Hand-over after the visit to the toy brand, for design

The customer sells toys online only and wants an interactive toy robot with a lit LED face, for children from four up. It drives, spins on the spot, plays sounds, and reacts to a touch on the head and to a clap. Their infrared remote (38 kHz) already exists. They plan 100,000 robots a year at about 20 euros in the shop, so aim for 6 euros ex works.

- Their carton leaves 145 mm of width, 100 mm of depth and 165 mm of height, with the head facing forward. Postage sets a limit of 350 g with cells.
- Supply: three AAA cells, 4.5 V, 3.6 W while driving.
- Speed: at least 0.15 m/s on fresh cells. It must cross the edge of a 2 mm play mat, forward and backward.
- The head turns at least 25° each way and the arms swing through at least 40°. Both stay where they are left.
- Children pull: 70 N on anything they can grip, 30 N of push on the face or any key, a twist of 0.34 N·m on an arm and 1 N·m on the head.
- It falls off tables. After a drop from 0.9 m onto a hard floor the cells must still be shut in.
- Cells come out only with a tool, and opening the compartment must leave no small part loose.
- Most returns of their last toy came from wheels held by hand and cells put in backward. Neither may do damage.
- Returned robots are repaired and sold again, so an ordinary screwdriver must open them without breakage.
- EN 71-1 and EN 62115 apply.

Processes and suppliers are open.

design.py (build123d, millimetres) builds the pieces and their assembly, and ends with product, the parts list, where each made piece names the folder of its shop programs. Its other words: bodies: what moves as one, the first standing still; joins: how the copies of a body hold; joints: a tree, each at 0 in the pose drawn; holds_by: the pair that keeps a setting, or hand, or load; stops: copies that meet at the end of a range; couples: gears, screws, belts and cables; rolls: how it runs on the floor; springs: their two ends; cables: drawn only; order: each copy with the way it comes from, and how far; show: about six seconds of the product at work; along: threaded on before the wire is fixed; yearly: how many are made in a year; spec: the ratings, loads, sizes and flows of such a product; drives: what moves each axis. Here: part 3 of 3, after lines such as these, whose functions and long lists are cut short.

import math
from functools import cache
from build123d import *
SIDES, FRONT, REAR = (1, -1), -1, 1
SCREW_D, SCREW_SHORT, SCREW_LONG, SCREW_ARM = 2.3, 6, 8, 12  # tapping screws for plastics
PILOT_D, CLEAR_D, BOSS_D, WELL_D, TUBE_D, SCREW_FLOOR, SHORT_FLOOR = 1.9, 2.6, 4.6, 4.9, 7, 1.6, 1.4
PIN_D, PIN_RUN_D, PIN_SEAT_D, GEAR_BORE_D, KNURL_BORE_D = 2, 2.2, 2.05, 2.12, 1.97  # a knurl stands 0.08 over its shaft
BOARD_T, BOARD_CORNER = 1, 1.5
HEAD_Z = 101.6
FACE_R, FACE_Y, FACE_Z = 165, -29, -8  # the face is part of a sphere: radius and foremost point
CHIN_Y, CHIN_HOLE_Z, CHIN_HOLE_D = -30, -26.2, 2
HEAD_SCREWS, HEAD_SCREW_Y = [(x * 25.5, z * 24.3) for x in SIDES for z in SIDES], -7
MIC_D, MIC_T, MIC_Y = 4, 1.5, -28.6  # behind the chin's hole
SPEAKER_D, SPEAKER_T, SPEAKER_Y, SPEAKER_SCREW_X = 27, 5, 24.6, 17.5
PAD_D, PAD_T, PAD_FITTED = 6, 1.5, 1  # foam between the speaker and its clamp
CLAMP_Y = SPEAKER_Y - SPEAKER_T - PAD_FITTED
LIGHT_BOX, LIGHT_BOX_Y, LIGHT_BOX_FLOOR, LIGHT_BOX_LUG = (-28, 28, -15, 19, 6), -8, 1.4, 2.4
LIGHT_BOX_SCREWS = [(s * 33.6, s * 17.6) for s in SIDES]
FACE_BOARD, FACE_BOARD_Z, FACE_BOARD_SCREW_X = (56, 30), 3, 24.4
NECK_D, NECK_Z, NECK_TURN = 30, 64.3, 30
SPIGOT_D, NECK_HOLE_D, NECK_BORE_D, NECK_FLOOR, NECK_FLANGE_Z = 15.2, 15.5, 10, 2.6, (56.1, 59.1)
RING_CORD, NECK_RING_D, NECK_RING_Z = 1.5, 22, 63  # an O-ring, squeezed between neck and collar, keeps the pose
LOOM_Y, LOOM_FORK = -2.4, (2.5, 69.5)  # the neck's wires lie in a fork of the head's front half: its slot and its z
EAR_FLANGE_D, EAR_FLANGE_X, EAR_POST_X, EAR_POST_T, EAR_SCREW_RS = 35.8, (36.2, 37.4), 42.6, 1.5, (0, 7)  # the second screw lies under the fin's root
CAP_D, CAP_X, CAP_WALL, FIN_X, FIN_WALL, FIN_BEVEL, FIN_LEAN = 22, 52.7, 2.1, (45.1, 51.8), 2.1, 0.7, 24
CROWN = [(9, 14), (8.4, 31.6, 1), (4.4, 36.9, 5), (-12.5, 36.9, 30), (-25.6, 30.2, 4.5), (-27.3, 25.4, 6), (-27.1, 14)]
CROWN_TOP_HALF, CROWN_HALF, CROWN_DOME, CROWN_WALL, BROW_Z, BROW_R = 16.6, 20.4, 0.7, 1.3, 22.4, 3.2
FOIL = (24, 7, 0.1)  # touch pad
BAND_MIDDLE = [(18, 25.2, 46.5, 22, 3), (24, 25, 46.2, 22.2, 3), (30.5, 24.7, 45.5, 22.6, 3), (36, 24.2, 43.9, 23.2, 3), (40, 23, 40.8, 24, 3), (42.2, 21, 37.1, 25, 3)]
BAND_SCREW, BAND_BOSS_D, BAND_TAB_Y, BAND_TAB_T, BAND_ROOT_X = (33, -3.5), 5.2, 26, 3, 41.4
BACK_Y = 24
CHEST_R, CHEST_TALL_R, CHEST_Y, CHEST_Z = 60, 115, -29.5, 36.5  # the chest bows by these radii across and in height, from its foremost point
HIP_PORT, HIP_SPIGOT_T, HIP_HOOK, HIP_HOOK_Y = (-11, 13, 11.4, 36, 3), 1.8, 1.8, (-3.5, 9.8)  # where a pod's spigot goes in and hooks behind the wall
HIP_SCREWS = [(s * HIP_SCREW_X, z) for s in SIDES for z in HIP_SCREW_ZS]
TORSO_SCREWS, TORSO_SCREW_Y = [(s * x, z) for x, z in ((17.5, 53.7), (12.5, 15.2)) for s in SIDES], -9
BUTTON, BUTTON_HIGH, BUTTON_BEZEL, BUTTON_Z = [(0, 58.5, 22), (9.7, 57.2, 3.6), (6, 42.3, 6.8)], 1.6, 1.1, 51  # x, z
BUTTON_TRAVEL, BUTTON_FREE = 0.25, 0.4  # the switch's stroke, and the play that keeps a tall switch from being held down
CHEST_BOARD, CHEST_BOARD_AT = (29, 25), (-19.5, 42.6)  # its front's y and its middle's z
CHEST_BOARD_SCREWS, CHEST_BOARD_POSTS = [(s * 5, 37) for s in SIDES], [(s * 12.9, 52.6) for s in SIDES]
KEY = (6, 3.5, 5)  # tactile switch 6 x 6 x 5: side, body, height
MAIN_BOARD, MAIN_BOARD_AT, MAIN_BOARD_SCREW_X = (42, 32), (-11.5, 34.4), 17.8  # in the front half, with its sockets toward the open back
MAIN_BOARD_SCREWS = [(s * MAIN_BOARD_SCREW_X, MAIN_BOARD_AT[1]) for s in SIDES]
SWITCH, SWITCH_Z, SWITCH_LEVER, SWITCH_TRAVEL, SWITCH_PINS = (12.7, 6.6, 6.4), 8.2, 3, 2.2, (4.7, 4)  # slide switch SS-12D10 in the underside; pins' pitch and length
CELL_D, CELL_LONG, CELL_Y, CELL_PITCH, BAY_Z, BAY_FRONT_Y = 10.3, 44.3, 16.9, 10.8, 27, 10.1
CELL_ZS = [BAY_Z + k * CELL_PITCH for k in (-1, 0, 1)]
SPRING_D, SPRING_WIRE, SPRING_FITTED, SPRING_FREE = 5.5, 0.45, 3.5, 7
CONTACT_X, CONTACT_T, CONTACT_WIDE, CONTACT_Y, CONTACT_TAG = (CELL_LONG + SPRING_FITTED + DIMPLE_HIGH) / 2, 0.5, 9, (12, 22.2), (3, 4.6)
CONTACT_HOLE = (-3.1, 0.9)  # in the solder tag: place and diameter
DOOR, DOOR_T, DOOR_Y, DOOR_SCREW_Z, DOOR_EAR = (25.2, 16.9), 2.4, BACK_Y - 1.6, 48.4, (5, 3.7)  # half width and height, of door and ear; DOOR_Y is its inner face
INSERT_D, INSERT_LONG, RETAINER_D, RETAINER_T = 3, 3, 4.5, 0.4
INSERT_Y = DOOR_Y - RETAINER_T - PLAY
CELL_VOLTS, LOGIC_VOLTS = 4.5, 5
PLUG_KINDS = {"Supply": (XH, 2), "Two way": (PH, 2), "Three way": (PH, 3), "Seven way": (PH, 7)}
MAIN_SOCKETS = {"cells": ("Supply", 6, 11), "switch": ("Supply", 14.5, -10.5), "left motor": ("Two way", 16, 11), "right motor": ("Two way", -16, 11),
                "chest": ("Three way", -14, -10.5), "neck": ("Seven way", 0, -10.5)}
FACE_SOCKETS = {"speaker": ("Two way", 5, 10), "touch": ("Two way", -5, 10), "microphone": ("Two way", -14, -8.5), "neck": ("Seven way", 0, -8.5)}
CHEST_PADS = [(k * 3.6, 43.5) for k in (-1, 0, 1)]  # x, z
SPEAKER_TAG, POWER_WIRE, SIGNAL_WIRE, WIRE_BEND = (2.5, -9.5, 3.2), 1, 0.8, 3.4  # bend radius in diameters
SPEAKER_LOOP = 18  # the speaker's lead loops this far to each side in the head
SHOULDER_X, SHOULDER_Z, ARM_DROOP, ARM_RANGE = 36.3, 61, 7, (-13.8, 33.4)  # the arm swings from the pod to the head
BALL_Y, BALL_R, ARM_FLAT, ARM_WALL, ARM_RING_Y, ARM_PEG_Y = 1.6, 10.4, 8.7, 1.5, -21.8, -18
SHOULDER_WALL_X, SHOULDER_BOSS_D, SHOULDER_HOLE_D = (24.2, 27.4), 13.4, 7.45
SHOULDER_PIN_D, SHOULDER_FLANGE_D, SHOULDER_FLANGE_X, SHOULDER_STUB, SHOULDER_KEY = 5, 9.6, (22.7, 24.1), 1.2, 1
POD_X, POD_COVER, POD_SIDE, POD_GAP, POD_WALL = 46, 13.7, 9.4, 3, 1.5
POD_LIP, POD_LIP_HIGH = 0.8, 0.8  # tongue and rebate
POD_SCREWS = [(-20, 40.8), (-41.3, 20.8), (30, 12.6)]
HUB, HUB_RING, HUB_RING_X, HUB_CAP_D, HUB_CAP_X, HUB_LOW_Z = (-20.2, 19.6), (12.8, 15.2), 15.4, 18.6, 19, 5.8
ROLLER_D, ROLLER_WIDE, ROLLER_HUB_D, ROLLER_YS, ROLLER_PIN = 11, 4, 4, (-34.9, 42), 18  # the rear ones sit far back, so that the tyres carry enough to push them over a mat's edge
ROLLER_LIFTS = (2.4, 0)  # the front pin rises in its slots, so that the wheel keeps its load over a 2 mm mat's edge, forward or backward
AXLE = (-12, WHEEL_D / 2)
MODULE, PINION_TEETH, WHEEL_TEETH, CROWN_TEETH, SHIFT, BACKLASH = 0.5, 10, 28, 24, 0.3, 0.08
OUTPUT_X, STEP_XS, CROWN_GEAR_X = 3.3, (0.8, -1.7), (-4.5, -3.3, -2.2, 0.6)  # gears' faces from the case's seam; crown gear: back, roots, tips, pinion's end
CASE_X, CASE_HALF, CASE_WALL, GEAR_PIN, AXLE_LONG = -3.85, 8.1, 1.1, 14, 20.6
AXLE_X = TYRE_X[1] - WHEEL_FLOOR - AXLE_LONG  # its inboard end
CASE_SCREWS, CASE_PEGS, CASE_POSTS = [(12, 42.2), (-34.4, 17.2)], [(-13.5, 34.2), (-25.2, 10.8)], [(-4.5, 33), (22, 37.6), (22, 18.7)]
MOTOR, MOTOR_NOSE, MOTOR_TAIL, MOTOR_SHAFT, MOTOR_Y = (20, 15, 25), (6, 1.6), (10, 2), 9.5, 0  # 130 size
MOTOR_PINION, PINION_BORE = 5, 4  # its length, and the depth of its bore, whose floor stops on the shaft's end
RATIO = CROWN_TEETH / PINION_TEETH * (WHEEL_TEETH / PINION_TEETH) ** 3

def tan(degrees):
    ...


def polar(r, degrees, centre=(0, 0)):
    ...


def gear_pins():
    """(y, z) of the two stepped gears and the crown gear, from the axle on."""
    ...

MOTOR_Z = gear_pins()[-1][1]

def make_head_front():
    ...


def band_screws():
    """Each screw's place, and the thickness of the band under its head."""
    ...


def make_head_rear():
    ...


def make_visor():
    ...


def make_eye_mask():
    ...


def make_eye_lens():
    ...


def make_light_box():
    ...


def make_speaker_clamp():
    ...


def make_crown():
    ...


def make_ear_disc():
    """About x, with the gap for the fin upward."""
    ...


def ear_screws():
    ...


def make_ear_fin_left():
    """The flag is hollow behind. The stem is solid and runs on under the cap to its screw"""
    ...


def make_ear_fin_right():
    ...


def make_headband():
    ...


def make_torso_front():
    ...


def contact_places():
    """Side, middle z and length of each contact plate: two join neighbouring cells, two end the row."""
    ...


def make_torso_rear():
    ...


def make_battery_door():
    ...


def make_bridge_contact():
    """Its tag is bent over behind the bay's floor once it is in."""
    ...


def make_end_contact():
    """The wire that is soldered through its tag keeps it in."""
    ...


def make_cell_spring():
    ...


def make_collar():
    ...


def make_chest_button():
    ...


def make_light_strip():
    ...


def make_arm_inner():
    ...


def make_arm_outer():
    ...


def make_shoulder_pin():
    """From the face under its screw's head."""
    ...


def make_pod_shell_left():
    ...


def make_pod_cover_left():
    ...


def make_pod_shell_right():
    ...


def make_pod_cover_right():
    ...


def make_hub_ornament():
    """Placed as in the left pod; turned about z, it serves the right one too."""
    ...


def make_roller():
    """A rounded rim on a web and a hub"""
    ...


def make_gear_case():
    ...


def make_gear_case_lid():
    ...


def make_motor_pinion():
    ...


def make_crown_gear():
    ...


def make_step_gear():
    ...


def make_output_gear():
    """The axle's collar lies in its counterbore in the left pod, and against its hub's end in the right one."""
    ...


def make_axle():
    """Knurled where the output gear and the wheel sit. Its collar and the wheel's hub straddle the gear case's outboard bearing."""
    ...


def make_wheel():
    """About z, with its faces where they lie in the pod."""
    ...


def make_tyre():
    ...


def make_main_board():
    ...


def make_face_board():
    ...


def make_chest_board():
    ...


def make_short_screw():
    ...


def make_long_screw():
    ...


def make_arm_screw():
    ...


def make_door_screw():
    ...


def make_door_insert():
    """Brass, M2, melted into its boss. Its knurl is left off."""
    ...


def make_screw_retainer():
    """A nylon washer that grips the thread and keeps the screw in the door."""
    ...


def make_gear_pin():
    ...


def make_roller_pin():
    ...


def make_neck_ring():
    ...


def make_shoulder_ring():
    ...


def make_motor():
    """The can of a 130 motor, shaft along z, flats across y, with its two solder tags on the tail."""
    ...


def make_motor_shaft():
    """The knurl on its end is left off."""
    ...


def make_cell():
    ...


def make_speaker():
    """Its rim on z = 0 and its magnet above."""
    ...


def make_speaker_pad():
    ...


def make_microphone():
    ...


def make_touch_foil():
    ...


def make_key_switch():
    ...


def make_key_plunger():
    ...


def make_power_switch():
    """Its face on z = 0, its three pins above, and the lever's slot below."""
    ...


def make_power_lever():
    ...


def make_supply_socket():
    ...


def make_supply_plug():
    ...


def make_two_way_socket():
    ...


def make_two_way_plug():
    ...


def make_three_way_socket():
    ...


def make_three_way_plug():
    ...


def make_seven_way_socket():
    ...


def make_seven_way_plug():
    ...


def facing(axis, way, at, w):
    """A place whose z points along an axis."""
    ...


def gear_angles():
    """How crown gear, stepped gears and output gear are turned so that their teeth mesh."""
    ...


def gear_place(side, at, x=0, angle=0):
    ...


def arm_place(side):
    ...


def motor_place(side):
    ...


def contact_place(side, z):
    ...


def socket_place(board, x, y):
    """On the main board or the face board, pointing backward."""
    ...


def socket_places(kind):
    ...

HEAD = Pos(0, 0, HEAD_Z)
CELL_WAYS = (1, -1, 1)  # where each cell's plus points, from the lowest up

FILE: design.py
CROWN_CEILING = Pos(0, -1.2, CROWN[2][1] - CROWN_WALL)


if __name__ == "__main__":
    short_screw, long_screw, arm_screw = make_short_screw(), make_long_screw(), make_arm_screw()
    ear_disc, arm_inner, arm_outer, shoulder_pin, shoulder_ring = make_ear_disc(), make_arm_inner(), make_arm_outer(), make_shoulder_pin(), make_shoulder_ring()
    hub_ornament, roller, roller_pin, wheel, tyre, axle = make_hub_ornament(), make_roller(), make_roller_pin(), make_wheel(), make_tyre(), make_axle()
    case, case_lid, gear_pin, motor, motor_shaft = make_gear_case(), make_gear_case_lid(), make_gear_pin(), make_motor(), make_motor_shaft()
    pinion, crown_gear, step_gear, output_gear = make_motor_pinion(), make_crown_gear(), make_step_gear(), make_output_gear()
    cell, cell_spring, bridge_contact, end_contact = make_cell(), make_cell_spring(), make_bridge_contact(), make_end_contact()
    pins, angles, key = gear_pins(), gear_angles(), facing("y", -1, (0, BUTTON_Z), CHEST_BOARD_AT[0])
    switch = Pos(0, -SWITCH[1] / 2, SWITCH_Z)
    assembly = Compound(children=[
        Location() * make_torso_front(),  # Torso front-1
        Location() * make_torso_rear(),  # Torso rear-1
        Location() * make_chest_button(),  # Chest button-1
        Location() * make_light_strip(),  # Light strip-1
        Location() * make_collar(),  # Collar-1
        Location() * make_battery_door(),  # Battery door-1
        facing("y", 1, (0, DOOR_SCREW_Z), DOOR_Y + DOOR_T) * make_door_screw(),  # Door screw-1
        facing("y", 1, (0, DOOR_SCREW_Z), INSERT_Y) * make_door_insert(),  # Door insert-1
        facing("y", -1, (0, DOOR_SCREW_Z), DOOR_Y - 0.05) * make_screw_retainer(),  # Screw retainer-1
        *[contact_place(s, z) * bridge_contact for s, z, _ in contact_places()[:2]],  # Bridge contact

        *[contact_place(s, z) * end_contact for s, z, _ in contact_places()[2:]],  # End contact
        *[facing("x", way, (CELL_Y, z), -way * CONTACT_X) * cell_spring for z, way in zip(CELL_ZS, CELL_WAYS)],  # Cell spring
        *[facing("x", way, (CELL_Y, z), way * (SPRING_FITTED - CONTACT_X)) * cell for z, way in zip(CELL_ZS, CELL_WAYS)],  # Cell
        facing("y", 1, (0, MAIN_BOARD_AT[1]), MAIN_BOARD_AT[0]) * make_main_board(),  # Main board-1
        *[facing("y", 1, at, MAIN_BOARD_AT[0] + BOARD_T) * short_screw for at in MAIN_BOARD_SCREWS],  # Main board screw
        facing("y", -1, (0, CHEST_BOARD_AT[1]), CHEST_BOARD_AT[0] + BOARD_T) * make_chest_board(),  # Chest board-1
        *[facing("y", 1, at, CHEST_BOARD_AT[0] + BOARD_T) * short_screw for at in CHEST_BOARD_SCREWS],  # Chest board screw
        *[place * make_supply_socket() for place in socket_places("Supply")],  # Supply socket
        *[place * make_supply_plug() for place in socket_places("Supply")],  # Supply plug
        *[place * make_two_way_socket() for place in socket_places("Two way")],  # Two way socket
        *[place * make_two_way_plug() for place in socket_places("Two way")],  # Two way plug
        *[place * make_three_way_socket() for place in socket_places("Three way")],  # Three way socket
        *[place * make_three_way_plug() for place in socket_places("Three way")],  # Three way plug
        *[place * make_seven_way_socket() for place in socket_places("Seven way")],  # Seven way socket
        *[place * make_seven_way_plug() for place in socket_places("Seven way")],  # Seven way plug
        key * make_key_switch(),  # Key switch-1
        key * make_key_plunger(),  # Key plunger-1
        switch * make_power_switch(),  # Power switch-1
        switch * Pos(SWITCH_TRAVEL / 2, 0, 0) * make_power_lever(),  # Power lever-1
        *[facing("y", 1, at, TORSO_SCREW_Y + SCREW_FLOOR) * long_screw for at in TORSO_SCREWS],  # Torso screw
        HEAD * make_head_front(),  # Head front-1
        HEAD * make_head_rear(),  # Head rear-1
        HEAD * make_visor(),  # Visor-1
        HEAD * make_eye_mask(),  # Eye mask-1
        HEAD * make_eye_lens(),  # Eye lens-1
        HEAD * make_light_box(),  # Light box-1
        *[HEAD * facing("y", 1, at, LIGHT_BOX_Y) * long_screw for at in LIGHT_BOX_SCREWS],  # Light box screw
        HEAD * facing("y", -1, (0, FACE_BOARD_Z), LIGHT_BOX_Y + BOARD_T) * make_face_board(),  # Face board-1
        *[HEAD * facing("y", 1, (s * FACE_BOARD_SCREW_X, FACE_BOARD_Z), LIGHT_BOX_Y + BOARD_T) * short_screw for s in SIDES],  # Face board screw
        HEAD * facing("y", 1, (0, CHIN_HOLE_Z), MIC_Y) * make_microphone(),  # Microphone-1
        HEAD * facing("y", -1, (0, 0), SPEAKER_Y) * make_speaker(),  # Speaker-1
        HEAD * facing("y", 1, (0, 0), CLAMP_Y) * make_speaker_pad(),  # Speaker pad-1
        HEAD * facing("y", -1, (0, 0), CLAMP_Y) * make_speaker_clamp(),  # Speaker clamp-1
        *[HEAD * facing("y", -1, (s * SPEAKER_SCREW_X, 0), CLAMP_Y - SHORT_FLOOR) * short_screw for s in SIDES],  # Speaker screw
        HEAD * make_crown(),  # Crown-1
        HEAD * CROWN_CEILING * make_touch_foil(),  # Touch foil-1
        *[HEAD * Rot(-FIN_LEAN, 0, 0) * Rot(0, 0, 90 - 90 * s) * ear_disc for s in SIDES],  # Ear disc
        HEAD * make_ear_fin_left(),  # Ear fin left-1
        HEAD * make_ear_fin_right(),  # Ear fin right-1
        *[HEAD * facing("x", -s, at, s * (EAR_POST_X - EAR_POST_T)) * long_screw for s in SIDES for at in ear_screws()],  # Ear screw
        HEAD * make_headband(),  # Headband-1
        *[HEAD * facing("y", 1, at, BAND_TAB_Y + t) * long_screw for at, t in band_screws()],  # Band screw
        *[HEAD * facing("y", 1, at, HEAD_SCREW_Y + SCREW_FLOOR) * long_screw for at in HEAD_SCREWS],  # Head screw
        Pos(0, 0, NECK_RING_Z) * make_neck_ring(),  # Neck ring-1
        *[arm_place(s) * arm_inner for s in SIDES],  # Arm inner
        *[arm_place(s) * arm_outer for s in SIDES],  # Arm outer
        *[arm_place(s) * facing("x", 1, (0, 0), SHOULDER_FLANGE_X[0] - SHOULDER_X) * shoulder_pin for s in SIDES],  # Shoulder pin
        *[facing("x", s, (0, SHOULDER_Z), s * (SHOULDER_WALL_X[0] + 1.1)) * shoulder_ring for s in SIDES],  # Shoulder ring
        *[facing("x", -s, (0, SHOULDER_Z), s * SHOULDER_FLANGE_X[0]) * arm_screw for s in SIDES],  # Arm screw
        Pos(POD_X, 0, 0) * make_pod_shell_left(),  # Pod shell left-1
        Pos(-POD_X, 0, 0) * make_pod_shell_right(),  # Pod shell right-1
        Pos(POD_X, 0, 0) * make_pod_cover_left(),  # Pod cover left-1
        Pos(-POD_X, 0, 0) * make_pod_cover_right(),  # Pod cover right-1
        *[Pos(s * POD_X, HUB[0] * (1 - s), 0) * Rot(0, 0, 90 - 90 * s) * hub_ornament for s in SIDES],  # Hub ornament
        *[facing("x", -s, at, s * (POD_X - POD_LIP_HIGH - SCREW_FLOOR)) * long_screw for s in SIDES for at in POD_SCREWS],  # Pod screw
        *[facing("y", 1, at, HIP_PORT[0] + HIP_SPIGOT_T) * long_screw for at in HIP_SCREWS],  # Hip screw
        *[facing("x", 1, (y, ROLLER_D / 2), s * POD_X) * roller for s in SIDES for y in ROLLER_YS],  # Roller
        *[facing("x", 1, (y, ROLLER_D / 2), s * POD_X - ROLLER_PIN / 2) * roller_pin for s in SIDES for y in ROLLER_YS],  # Roller pin
        *[Pos(s * (POD_X + CASE_X), 0, 0) * case for s in SIDES],  # Gear case
        *[Pos(s * (POD_X + CASE_X), 0, 0) * case_lid for s in SIDES],  # Gear case lid
        *[gear_place(s, at, SHORT_FLOOR) * short_screw for s in SIDES for at in CASE_SCREWS],  # Case screw
        *[gear_place(s, at, -GEAR_PIN / 2) * gear_pin for s in SIDES for at in pins],  # Gear pin
        *[motor_place(s) * motor for s in SIDES],  # Motor
        *[motor_place(s) * motor_shaft for s in SIDES],  # Motor shaft
        *[motor_place(s) * Pos(0, 0, MOTOR_SHAFT - PINION_BORE) * Rot(0, 0, 90) * pinion for s in SIDES],  # Motor pinion
        *[gear_place(s, pins[2], 0, angles[0]) * crown_gear for s in SIDES],  # Crown gear
        *[gear_place(s, pins[k], STEP_XS[k], angles[2 - k]) * step_gear for s in SIDES for k in (0, 1)],  # Step gear
        *[gear_place(s, AXLE, 0, angles[3]) * output_gear for s in SIDES],  # Output gear
        *[facing("x", s, AXLE, s * (POD_X + AXLE_X)) * axle for s in SIDES],  # Axle
        *[facing("x", s, AXLE, s * POD_X) * Rot(0, 0, 90) * wheel for s in SIDES],  # Wheel
        *[facing("x", s, AXLE, s * POD_X) * Rot(0, 0, 90) * tyre for s in SIDES],  # Tyre
    ])


# ---- The product

WHITE, ORANGE, SILVER, GREY = "#f1f1f3 plastic", "#fb8c1e plastic", "#b4b5b9 paint", "#b9babd plastic"
HANDS = {"left": 1, "right": -1}
X, Y, Z, BACK_X, BACK, DOWN = [1, 0, 0], [0, 1, 0], [0, 0, 1], [-1, 0, 0], [0, -1, 0], [0, 0, -1]


def made(name, material, finish, **more):
    return {name: {"folder": name.lower().replace(" ", "_"), "material": material, "finish": finish, **more}}


def copies(name, *numbers):
    return [f"{name}-{n}" for n in numbers]


def put(names, way=None, travel=40, **more):
    return {"put": [names] if isinstance(names, str) else names, **({"from": way, "travel": travel} if way else {}), **more}


def group(name, *steps):
    return {"group": name, "steps": list(steps)}


def drive_train(hand):
    """Bodies, joints, couples and joins of one pod, from its motor to its tyre."""
    s = HANDS[hand]
    n, x = (3 - s) // 2, s * (POD_X + CASE_X)
    steps, rollers = copies("Step gear", 2 * n - 1, 2 * n), copies("Roller", 2 * n - 1, 2 * n)
    shafts = [("wheel", AXLE, [f"Output gear-{n}", f"Axle-{n}", f"Wheel-{n}", f"Tyre-{n}"]), ("third gear", gear_pins()[0], [steps[0]]),
              ("second gear", gear_pins()[1], [steps[1]]), ("crown gear", gear_pins()[2], [f"Crown gear-{n}"])]
    bodies = {f"{hand} {name}": members for name, _, members in shafts}
    joints = [{"name": f"{hand} {name}", "type": "hinge", "on": "frame", "moves": f"{hand} {name}", "at": [x, *at], "axis": X} for name, at, _ in shafts]
    couples = [{"follows": f"{hand} {b[0]}", "drive": f"{hand} {a[0]}", "ratio": -WHEEL_TEETH / PINION_TEETH, "between": [b[2][0], a[2][0]]} for a, b in zip(shafts, shafts[1:])]
    bodies[f"{hand} rotor"] = [f"Motor shaft-{n}", f"Motor pinion-{n}"]
    joints.append({"name": f"{hand} rotor", "type": "hinge", "on": "frame", "moves": f"{hand} rotor", "at": [x, MOTOR_Y, MOTOR_Z], "axis": Y})
    couples.append({"follows": f"{hand} rotor", "drive": f"{hand} crown gear", "ratio": CROWN_TEETH / PINION_TEETH, "between": [f"Motor pinion-{n}", f"Crown gear-{n}"]})
    bodies[f"{hand} roller pin"] = [f"Roller pin-{2 * n - 1}"]
    joints.append({"name": f"{hand} roller pin", "type": "slide", "on": "frame", "moves": f"{hand} roller pin", "at": [s * POD_X, ROLLER_YS[0], ROLLER_D / 2], "axis": Z,
                   "range": [0, ROLLER_LIFTS[0]], "holds_by": "load"})
    for end, y, copy, carrier in zip(("front", "rear"), ROLLER_YS, rollers, (f"{hand} roller pin", "frame")):
        bodies[f"{hand} {end} roller"] = [copy]
        joints.append({"name": f"{hand} {end} roller", "type": "hinge", "on": carrier, "moves": f"{hand} {end} roller", "at": [s * POD_X, y, ROLLER_D / 2], "axis": X})
    # Pinion, output gear and wheel are pressed onto knurls. The tyre is stretched over its wheel's dogs and snaps onto them.
    joins = [[f"Motor pinion-{n}", f"Motor shaft-{n}", "press"], [f"Output gear-{n}", f"Axle-{n}", "press"], [f"Wheel-{n}", f"Axle-{n}", "press"], [f"Tyre-{n}", f"Wheel-{n}", "snap"],
             [f"Hub ornament-{n}", f"Pod shell {hand}-1", "glue"]]
    return {"bodies": bodies, "joints": joints, "couples": couples, "joins": joins}


def pod_order(hand):
    s = HANDS[hand]
    n, outward, inward = (3 - s) // 2, [s, 0, 0], [-s, 0, 0]
    return [
        group(f"{hand} motor", put([f"Motor-{n}", f"Motor shaft-{n}"]), put(f"Motor pinion-{n}", BACK, 10)),
        group(f"{hand} output", put(f"Output gear-{n}"), put(f"Axle-{n}", outward, 25)),
        group(f"{hand} tyred wheel", put(f"Wheel-{n}"), put(f"Tyre-{n}", inward, 10)),
        group(f"{hand} drive", put(f"Gear case-{n}"), put(copies("Gear pin", 3 * n - 2, 3 * n - 1, 3 * n), X, 20), put(f"Crown gear-{n}", X, 20), put(f"@{hand} motor", X, 25),
              put(f"Step gear-{2 * n}", X, 20), put(f"Step gear-{2 * n - 1}", X, 20), put(f"@{hand} output", X, 30), put(f"Gear case lid-{n}", X, 25),
              put(copies("Case screw", 2 * n - 1, 2 * n), X, 15), put(f"@{hand} tyred wheel", outward, 12)),
        group(f"{hand} shell", put(f"Pod shell {hand}-1"), put(f"Hub ornament-{n}", inward, 30)),
        group(f"{hand} pod", put(f"Pod cover {hand}-1"), put(f"@{hand} drive", outward, 30), put(copies("Roller pin", 2 * n - 1, 2 * n), outward, 20),
              put(copies("Roller", 2 * n - 1, 2 * n), outward, 20), put(f"@{hand} shell", outward, 25), put(copies("Pod screw", 3 * n - 2, 3 * n - 1, 3 * n), inward, 25)),
        group(f"{hand} shoulder", put(f"Shoulder pin-{n}"), put(f"Shoulder ring-{n}", outward, 8)),
        group(f"{hand} arm", put(f"Arm outer-{n}"), put(f"Arm inner-{n}", inward, 15), put(f"@{hand} shoulder", inward, 8), put(f"Arm screw-{n}", inward, 16)),
        group(f"{hand} ear", put(f"Ear disc-{n}"), put(f"Ear fin {hand}-1", outward, 10), put(copies("Ear screw", 2 * n - 1, 2 * n), inward, 16))]


TRAINS = [drive_train(hand) for hand in HANDS]
MOTOR_NAME, KEY_NAME, SWITCH_NAME = "brushed DC motor, 130 size, 4.5 V 1 A stalled, 7500 rpm loaded, with knurled shaft and 100 nF across its tags", "tactile switch 6 x 6 x 5, 12 V 50 mA", "slide switch SPDT SS-12D10, 12.7 x 6.6 x 6.4, 3 A"
WHEEL_RPM = 7500 / RATIO
JST = {"Supply": ("B2B-XH-A", "XHP-2", 3), "Two way": ("B2B-PH-K-S", "PHR-2", 2), "Three way": ("B3B-PH-K-S", "PHR-3", 2), "Seven way": ("B7B-PH-K-S", "PHR-7", 2)}
SOCKETS = {"Main board-1": [*copies("Supply socket", 1, 2), *copies("Two way socket", 1, 2), "Three way socket-1", "Seven way socket-1"], "Face board-1": [*copies("Two way socket", 3, 4, 5), "Seven way socket-2"]}
PLUGS = {board: [name.replace("socket", "plug") for name in names] for board, names in SOCKETS.items()}


def pin(board, name, number):
    """Where a wire leaves a plug, counted from -x."""
    row = (MAIN_SOCKETS if board == "main" else FACE_SOCKETS)[name]
    (pitch, _, _, mated), ways = PLUG_KINDS[row[0]]
    return (socket_place(board, *row[1:]) * Pos((number - (ways + 1) / 2) * pitch, 0, mated)).position


def lead(d, colour, *corners):
    """A wire along a line of corners, bent round each. Above the neck it turns with the head."""
    points = [Vector(corner) for corner in corners]
    ways = [(b - a).normalized() for a, b in zip(points, points[1:])]
    through = [(points[0], ways[0])]
    for point, a, b in zip(points[1:], ways, ways[1:]):
        back = WIRE_BEND * d * tan(a.get_angle(b) / 2)
        through += [(point - a * back, a), (point + b * back, b)]
    through.append((points[-1], ways[-1]))
    return {"d": d, "finish": f"{colour} plastic", "through": [["head" if p.Z > NECK_Z else "frame", [round(v, 2) for v in p], [round(v, 3) for v in way]] for p, way in through]}


def into(end, y):
    """The last two corners of a wire that runs along y into a plug."""
    return (end.X, y, end.Z), end


def motor_lead(hand, upper):
    """From a tag round the outside of the gear case, under it and through the hip."""
    s, z = HANDS[hand], MOTOR_Z + (3 if upper else -3)
    x, tail, (y, hip) = s * (POD_X + CASE_X), MOTOR_Y + MOTOR[2] + MOTOR_TAIL[1] + 1, (5.5, 2) if upper else (6.9, 3.4)
    return lead(POWER_WIRE, "red" if upper else "black", (x, tail, z), (x, tail + 3.7, z), (s * 53, tail + 3.7, z), (s * 53, y, z), (s * 53, y, 14.6), (s * 26, hip, 14.6),
                *into(pin("main", f"{hand} motor", 2 if upper == (s > 0) else 1), hip))


def cell_lead(side, colour, y, *approach):
    """From an end contact's tag through the fork on the bay's floor. Its loop is long enough for the back to lie open below the feet while it is plugged in."""
    tag = (side * CONTACT_X, CONTACT_Y[0] + CONTACT_HOLE[0], BAY_Z + side * CELL_PITCH)
    loop = [(x, y, z) for x, z in (*approach, (0, 21.5), (0, 34), (-15, 34), (-15, 44), (13, 44), (13, 33))]
    return lead(POWER_WIRE, colour, tag, *loop, *into(pin("main", "cells", (3 - side) // 2), y))


def speaker_lead(side, colour, y):
    """From one of the speaker's tags. Its loop is long enough for the head's back to lie open above the crown while it is plugged in."""
    (x, z, top), end = SPEAKER_TAG, pin("face", "speaker", (3 + side) // 2)
    loop = [(u, y, HEAD_Z + v) for u, v in ((side * x, z), (-SPEAKER_LOOP, z), (-SPEAKER_LOOP, 2), (SPEAKER_LOOP, 2), (SPEAKER_LOOP, end.Z - HEAD_Z))]
    return lead(SIGNAL_WIRE, colour, (side * x, SPEAKER_Y - top, HEAD_Z + z), *loop, *into(end, y))


def neck_lead(number, colour):
    """The seven wires lie in a bundle of six round one, from under the neck's flange to above the fork, and fan out to their plugs."""
    low, high = pin("main", "neck", number), pin("face", "neck", number)
    x, y = (0, LOOM_Y) if number == 4 else polar(SIGNAL_WIRE + 0.04, 19 + 60 * {1: 3, 2: 2, 3: 4, 5: 1, 6: 5, 7: 0}[number], (0, LOOM_Y))
    return lead(SIGNAL_WIRE, colour, low, (low.X, y + 6, low.Z), (x, y, NECK_FLANGE_Z[0] + 1), (x, y, LOOM_FORK[1] + 5), *into(high, y + 9))


def leads():
    cells = [cell_lead(1, "red", 8.9, (19, 37.8), (19, 21.5)), cell_lead(-1, "black", 7.3, (-20, 16.2), (-16, 21.5))]
    y, z = 0.65 - SWITCH[1] / 2, SWITCH_Z + SWITCH[2] + SWITCH_PINS[1] / 2
    switch = [lead(POWER_WIRE, "red", (x, y, z), (x, 3.8, z), (x - 3, 3.8, 28), *into(pin("main", "switch", k), 3.8)) for k, x in ((1, 0), (2, SWITCH_PINS[0]))]
    motors = [motor_lead(hand, upper) for hand in HANDS for upper in (True, False)]
    chest = [lead(SIGNAL_WIRE, colour, (x, CHEST_BOARD_AT[0] + BOARD_T, z), (x, -15.5, z), (1.4 * k - 10.8, -15.5, 51.3), (1.4 * k - 10.8, 0.6, 51.3), *into(pin("main", "chest", k + 1), 0.6))
             for k, (colour, (x, z)) in enumerate(zip(("yellow", "black", "white"), CHEST_PADS))]
    speaker = [speaker_lead(-1, "red", 13), speaker_lead(1, "black", 11.6)]
    z = HEAD_Z + CHIN_HOLE_Z
    microphone = [lead(SIGNAL_WIRE, colour, (s, MIC_Y + MIC_T, z), (s, -16 + s / 2, z), (s - 12, -12, z + 6), (s - 14, 6, z + 6), *into(pin("face", "microphone", k), 6))
                  for k, s, colour in ((1, -1, "red"), (2, 1, "black"))]
    foil = (HEAD * CROWN_CEILING * Pos(-6, 0, -FOIL[2])).position
    touch = lead(SIGNAL_WIRE, "green", foil, foil - (0, 0, 9), (foil.X, 7, foil.Z - 13), *into(pin("face", "touch", 1), 7))
    neck = [neck_lead(k, colour) for k, colour in enumerate(("purple", "green", "white", "blue", "yellow", "black", "red"), 1)]
    return [*cells, *switch, *motors, *chest, *neck, *speaker, *microphone, touch]


product = {
    "name": "Toy robot with a lit face",
    "yearly": 100000,
    "pieces": {
        **made("Torso front", "ABS", WHITE), **made("Torso rear", "ABS", WHITE), **made("Battery door", "ABS", WHITE),
        **made("Chest button", "ABS", ORANGE), **made("Collar", "ABS", ORANGE), **made("Light strip", "PC", "#ffb43c plastic"),
        **made("Head front", "ABS", WHITE), **made("Head rear", "ABS", WHITE), **made("Visor", "PC", "#14161c clear"),
        **made("Eye mask", "PC", "#07080c plastic"),  # a black that lets infrared through
        **made("Eye lens", "PC", "#4fdcff plastic"), **made("Light box", "ABS", WHITE), **made("Speaker clamp", "ABS", WHITE),
        **made("Crown", "ABS", ORANGE), **made("Ear disc", "ABS", ORANGE),
        **made("Ear fin left", "PC-ABS", ORANGE), **made("Ear fin right", "PC-ABS", ORANGE),  # tougher than ABS when the robot falls on an ear
        **made("Headband", "ABS", GREY), **made("Arm inner", "ABS", SILVER), **made("Arm outer", "ABS", SILVER), **made("Shoulder pin", "acetal (POM)", "white plastic"),
        **made("Pod shell left", "ABS", WHITE), **made("Pod shell right", "ABS", WHITE), **made("Pod cover left", "ABS", WHITE), **made("Pod cover right", "ABS", WHITE),
        **made("Hub ornament", "ABS", ORANGE), **made("Roller", "acetal (POM)", "black plastic"),
        **made("Gear case", "acetal (POM)", "#4a4c50 plastic"), **made("Gear case lid", "acetal (POM)", "#4a4c50 plastic"),
        **made("Motor pinion", "PA6", "#ece6d2 plastic"), **made("Crown gear", "acetal (POM)", "white plastic"),
        **made("Step gear", "acetal (POM)", "white plastic"), **made("Output gear", "acetal (POM)", "white plastic"),
        **made("Axle", "cold-heading steel C10C", "nickel"), **made("Wheel", "ABS", "black plastic"), **made("Tyre", "TPE", "black rubber"),
        **made("Bridge contact", "brass C260", "nickel", set=True), **made("End contact", "brass C260", "nickel"), **made("Cell spring", "spring steel", "nickel"),
        **made("Main board", "FR4", "green"), **made("Face board", "FR4", "white"), **made("Chest board", "FR4", "green"),
        **{name: {"bought": f"TAPPING {SCREW_D}x{SCREW_SHORT}"} for name in ("Main board screw", "Chest board screw", "Face board screw", "Speaker screw", "Case screw")},
        **{name: {"bought": f"TAPPING {SCREW_D}x{SCREW_LONG}"} for name in ("Torso screw", "Head screw", "Light box screw", "Ear screw", "Band screw", "Pod screw", "Hip screw")},
        "Arm screw": {"bought": f"TAPPING {SCREW_D}x{SCREW_ARM}"}, "Door screw": {"bought": "ISO7045 M2x6"}, "Door insert": {"bought": f"INSERT M2x{INSERT_LONG}"},
        "Gear pin": {"bought": f"ISO2338 {PIN_D}x{GEAR_PIN}"}, "Roller pin": {"bought": f"ISO2338 {PIN_D}x{ROLLER_PIN}"},
        "Neck ring": {"bought": f"ORING {NECK_RING_D}x{RING_CORD}"}, "Shoulder ring": {"bought": f"ORING {SHOULDER_PIN_D}x{RING_CORD}"},
        "Screw retainer": {"bought": "retaining washer for M2, 4.5 x 0.4", "material": "PA6", "finish": "white plastic"},
        **{f"{kind} socket": {"bought": f"JST {code} socket, {amps} A", "material": "PA6", "finish": "#ece6d2 plastic"} for kind, (code, _, amps) in JST.items()},
        **{f"{kind} plug": {"bought": f"JST {code} plug, {amps} A", "material": "PA6", "finish": "white plastic"} for kind, (_, code, amps) in JST.items()},
        "Cell": {"bought": "CELL AAA", "grams": 11.5},
        "Motor": {"bought": MOTOR_NAME, "material": "steel", "finish": "zinc steel", "grams": 16},
        "Motor shaft": {"bought": MOTOR_NAME, "material": "steel", "finish": "steel", "grams": 0.8},
        "Key switch": {"bought": KEY_NAME, "material": "PA6", "finish": "black plastic", "grams": 0.2},
        "Key plunger": {"bought": KEY_NAME, "material": "PA6", "finish": "black plastic", "grams": 0.05},
        "Power switch": {"bought": SWITCH_NAME, "material": "steel", "finish": "zinc steel", "grams": 1.3},
        "Power lever": {"bought": SWITCH_NAME, "material": "PA6", "finish": "black plastic", "grams": 0.1},
        "Speaker": {"bought": "speaker 27 x 5, 8 ohm 0.5 W", "material": "steel", "finish": "blackened steel", "grams": 5},
        "Speaker pad": {"bought": f"self-adhesive EVA foam pad {PAD_D} x {PAD_T}", "material": "foam", "finish": "black rubber"},
        "Microphone": {"bought": "electret microphone 4 x 1.5 with leads, 4.5 V 0.5 mA", "material": "aluminium", "finish": "black plastic", "grams": 0.2},
        "Touch foil": {"bought": "self-adhesive copper foil 24 x 7", "material": "copper", "finish": "copper", "grams": 0.1}},
    "bodies": {
        "frame": ["Torso front-1"],
        "head": ["Head front-1", "Head rear-1", "Visor-1", "Eye mask-1", "Eye lens-1", "Light box-1", "Face board-1", "Microphone-1", "Speaker-1", "Speaker pad-1", "Speaker clamp-1", "Crown-1", "Touch foil-1",
                 "Ear fin left-1", "Ear fin right-1", "Headband-1", "Neck ring-1", *SOCKETS["Face board-1"], *PLUGS["Face board-1"],
                 *[copy for name in ("Head screw", "Ear screw", "Band screw") for copy in copies(name, 1, 2, 3, 4)],
                 *[copy for name in ("Ear disc", "Speaker screw", "Light box screw", "Face board screw") for copy in copies(name, 1, 2)]],
        **{f"{hand} arm": [f"{name}-{n}" for name in ("Arm inner", "Arm outer", "Shoulder pin", "Shoulder ring", "Arm screw")] for n, hand in enumerate(HANDS, 1)},
        "button": ["Chest button-1", "Key plunger-1"], "lever": ["Power lever-1"], **TRAINS[0]["bodies"], **TRAINS[1]["bodies"]},
    "joins": [
        ["Door insert-1", "Torso rear-1", "press"], ["Speaker pad-1", "Speaker clamp-1", "glue"], ["Key switch-1", "Chest board-1", "solder"], ["Microphone-1", "Head front-1", "glue"], ["Touch foil-1", "Crown-1", "glue"],
        ["Cell spring-1", "End contact-2", "solder"], ["Cell spring-2", "Bridge contact-1", "solder"], ["Cell spring-3", "Bridge contact-2", "solder"],
        *[[name, board, "solder"] for board, names in SOCKETS.items() for name in names], *[[a, b, "press"] for board in SOCKETS for a, b in zip(PLUGS[board], SOCKETS[board])],
        *TRAINS[0]["joins"], *TRAINS[1]["joins"]],
    # Head and arms are posed by hand and kept by their O-rings, greased and squeezed 13 and 18%. The key's own spring returns the button, and the slide switch has its own detent.
    "joints": [
        {"name": "neck", "type": "hinge", "on": "frame", "moves": "head", "at": [0, 0, NECK_RING_Z], "axis": Z, "range": [-NECK_TURN, NECK_TURN], "holds_by": ["Neck ring-1", "Collar-1"]},
        *[{"name": f"{hand} shoulder", "type": "hinge", "on": "frame", "moves": f"{hand} arm", "at": [s * SHOULDER_WALL_X[1], 0, SHOULDER_Z], "axis": BACK_X, "range": list(ARM_RANGE),
           "holds_by": [f"Shoulder ring-{(3 - s) // 2}", "Torso front-1"]} for hand, s in HANDS.items()],
        {"name": "button", "type": "slide", "on": "frame", "moves": "button", "at": [0, CHEST_BOARD_AT[0] - KEY[2], BUTTON_Z], "axis": Y, "range": [-BUTTON_FREE, BUTTON_TRAVEL], "holds_by": ["Key plunger-1", "Key switch-1"]},
        {"name": "power", "type": "slide", "on": "frame", "moves": "lever", "at": [0, -SWITCH[1] / 2, SWITCH_Z], "axis": BACK_X, "range": [0, SWITCH_TRAVEL], "holds_by": ["Power lever-1", "Power switch-1"]},
        *TRAINS[0]["joints"], *TRAINS[1]["joints"]],
    "stops": [
        *[{"joint": "neck", "at": s * NECK_TURN, "between": ["Head front-1", "Torso rear-1"]} for s in SIDES],
        *[{"joint": f"{hand} roller pin", "at": at, "between": [f"Roller pin-{2 * n - 1}", f"Pod cover {hand}-1"]} for n, hand in enumerate(HANDS, 1) for at in (0, ROLLER_LIFTS[0])],
        *[{"joint": f"{hand} shoulder", "at": at, "between": [f"Arm inner-{n}", other]} for n, hand in enumerate(HANDS, 1) for at, other in zip(ARM_RANGE, (f"Pod cover {hand}-1", "Head front-1"))],
        {"joint": "button", "at": -BUTTON_FREE, "between": ["Chest button-1", "Torso front-1"]}, {"joint": "button", "at": BUTTON_TRAVEL, "between": ["Key plunger-1", "Key switch-1"]},
        *[{"joint": "power", "at": at, "between": ["Power lever-1", "Power switch-1"]} for at in (0, SWITCH_TRAVEL)]],
    "couples": TRAINS[0]["couples"] + TRAINS[1]["couples"],
    # The motor gives 0.55 mN m running and 0.9 mN m at its driver's current limit, and the four stages pass on two thirds of it.
    "drives": [{"joint": f"{hand} wheel", "by": [f"Motor-{n}", f"Motor shaft-{n}"], "rated": 0.019, "peak": 0.031, "speed": round(6 * WHEEL_RPM)} for n, hand in enumerate(HANDS, 1)],
    # The wheels carry three quarters of the weight and the rear rollers the rest; the front rollers trail on the floor in their slots.
    # It would pitch onto them at 2.5 m/s2: the current limit keeps a start under 1.8, and the motors coast to a stop before they reverse.
    "rolls": {"along": BACK, "wheels": [[f"{hand} {name}", copy] for n, hand in enumerate(HANDS, 1)
                                        for name, copy in (("wheel", f"Tyre-{n}"), ("front roller", f"Roller-{2 * n - 1}"), ("rear roller", f"Roller-{2 * n}"))]},
    "springs": [{"copy": f"Cell spring-{n}", "from": ["frame", [-way * CONTACT_X, CELL_Y, z]], "to": ["frame", [way * (SPRING_FITTED - CONTACT_X), CELL_Y, z]]} for n, (z, way) in enumerate(zip(CELL_ZS, CELL_WAYS), 1)],
    # Motor rail, 4.5 V from three AAA cells: 0.8 A running, 1.2 A at most. The cells plug into J1 of the main board and the slide switch, which so cuts the drives,
    # into J6 (3 A each); a resettable fuse and a MOSFET against reversed cells follow. Power wires are 26 AWG, signal wires 30 AWG; the other plugs take 2 A.
    # Left and right motor: the two bridges of a DRV8847, with dead time and thermal cut-off, and two wires each from J2 and J3 through the hips. Its shunts limit
    # each motor to 0.42 A (0.8 W in a blocked one); the ATtiny1626 reads them, ramps each start over 0.2 s, and switches off a motor that stays at the limit for a second.
    # Logic rail, 5 V 0.3 A from a step-up converter that works down to 2 V, so that no motor start reaches it: controller, chest and head.
    # Chest button and the strip's two LEDs: pins of the controller, three wires from J4.
    # Head: seven wires from J5 up the neck to the face board, for supply, ground, eyes, voice commands, infrared receiver, touch foil and microphone.
    # On the face board: a transistor for the eyes' six LEDs, a voice chip with 170 s of sound that drives the speaker, the microphone's amplifier,
    # and a filtered supply each for that and the receiver. Speaker, microphone and foil plug into its back. There are no brakes, encoders or fans.
    # Each lead is fixed at its solder joints with a drop of glue
    "cables": leads(),
    # Both boards lie in the front halves and are plugged while these are open; only the leads of the cells and of the speaker cross a seam.
    # The neck's O-ring and the collar pass over the loom's plug and the flange. The door's screw and its retainer go into the door before that is fitted,
    "order": [
        *pod_order("left"), *pod_order("right"),
        group("touch crown", put("Crown-1"), put("Touch foil-1", DOWN, 20)),
        group("padded clamp", put("Speaker clamp-1"), put("Speaker pad-1", Y, 10)),
        group("head back", put("Head rear-1"), put("Speaker-1", BACK), put("@padded clamp", BACK), put(copies("Speaker screw", 1, 2), BACK)),
        group("face", put("Face board-1"), put(SOCKETS["Face board-1"], Y, 10)),
        group("head", put("Head front-1"), put("Microphone-1", Y), put("Visor-1", Y), put("Eye mask-1", Y), put("Eye lens-1", Y), put("Light box-1", Y), put(copies("Light box screw", 1, 2), Y),
              put("@face", Y), put(copies("Face board screw", 1, 2), Y), put("@touch crown", Y), put("@left ear", Y), put("@right ear", Y), put(PLUGS["Face board-1"], Y, 10), put("@head back", Y),
              put(copies("Head screw", 1, 2, 3, 4), Y), put("Headband-1", Y), put(copies("Band screw", 1, 2, 3, 4), Y), put("Neck ring-1", DOWN, 15), put("Collar-1", DOWN, 15)),
        group("keyed board", put("Chest board-1"), put(["Key switch-1", "Key plunger-1"], BACK, 10)),
        group("minus contact", put("End contact-2"), put("Cell spring-1", X, 10)),
        group("left bridge", put("Bridge contact-1"), put("Cell spring-2", BACK_X, 10)),
        group("right bridge", put("Bridge contact-2"), put("Cell spring-3", X, 10)),
        group("controller", put("Main board-1"), put(SOCKETS["Main board-1"], Y, 10)),
        group("torso back", put("Torso rear-1"), put("Door insert-1", Y, 10), put("End contact-1", Y), put("@minus contact", Y), put("@left bridge", Y), put("@right bridge", Y)),
        put("Torso front-1"), put("Light strip-1", Y), put("Chest button-1", Y), put("@keyed board", Y), put(copies("Chest board screw", 1, 2), Y),
        put("@controller", Y), put(copies("Main board screw", 1, 2), Y), put(["Power switch-1", "Power lever-1"], Y), put("@left pod", Y, 80), put("@right pod", Y, 80),
        put(copies("Hip screw", 1, 2, 3, 4), Y, 50), put("@left arm", Y, 50), put("@right arm", Y, 50), put("@head", Y, 60), put(PLUGS["Main board-1"], Y, 10),
        put("@torso back", Y, 60), put(copies("Torso screw", 1, 2, 3, 4), Y, 50), put(copies("Cell", 1, 2, 3), Y, 30), put("Screw retainer-1", Y, 10),
        put("Battery door-1", [0, 0.34, 0.94], 40, turn={"at": [0, BACK_Y, BAY_Z - DOOR[1]], "axis": BACK_X, "angle": 20}), put("Door screw-1", Y, 20)],

    "show": [
        {"light": True, "seconds": 0.5},
        {"move": {"roll": 180}, "seconds": 1.5},
        {"move": {"neck": NECK_TURN - 5}, "seconds": 0.7},
        {"move": {"neck": 5 - NECK_TURN}, "seconds": 0.9},
        {"move": {"neck": 0}, "seconds": 0.5},
        {"move": {"left shoulder": ARM_RANGE[1] - 2, "right shoulder": ARM_RANGE[1] - 2}, "seconds": 0.6},
        {"move": {"roll": 0, "left shoulder": 0, "right shoulder": 0}, "seconds": 1.5}],
    "spec": {"size": [130, 98, 148], "grams": 275, "volts": CELL_VOLTS, "watts": 3.6,
             # A child's pull on the ear's flag, the arm, the headband and the pod's nose, push on button and visor, and twist against the stops; the cells on the door in a fall
             "loads": [*[{"on": copy, "newtons": newtons, "way": way, "at": at} for copy, newtons, way, at in (
                 ("Ear fin left-1", 70, X, [FIN_X[1], 19, HEAD_Z + 28]), ("Arm outer-1", 70, X, [SHOULDER_X + BALL_R, 0, SHOULDER_Z]),
                 *[("Headband-1", 70, way, [0, BAND_TAB_Y, HEAD_Z + BAND_MIDDLE[1][2]]) for way in (Y, Z)], ("Pod cover left-1", 70, X, [POD_X - POD_COVER, *POD_SCREWS[1]]),
                 ("Chest button-1", 30, Y, [0, CHEST_Y, BUTTON_Z]), ("Visor-1", 30, Y, [0, FACE_Y, HEAD_Z]), ("Battery door-1", 150, Y, [0, DOOR_Y, BAY_Z]))],
                 {"joint": "neck", "newton_metres": 1}, {"joint": "left shoulder", "newton_metres": 0.34}]},
}
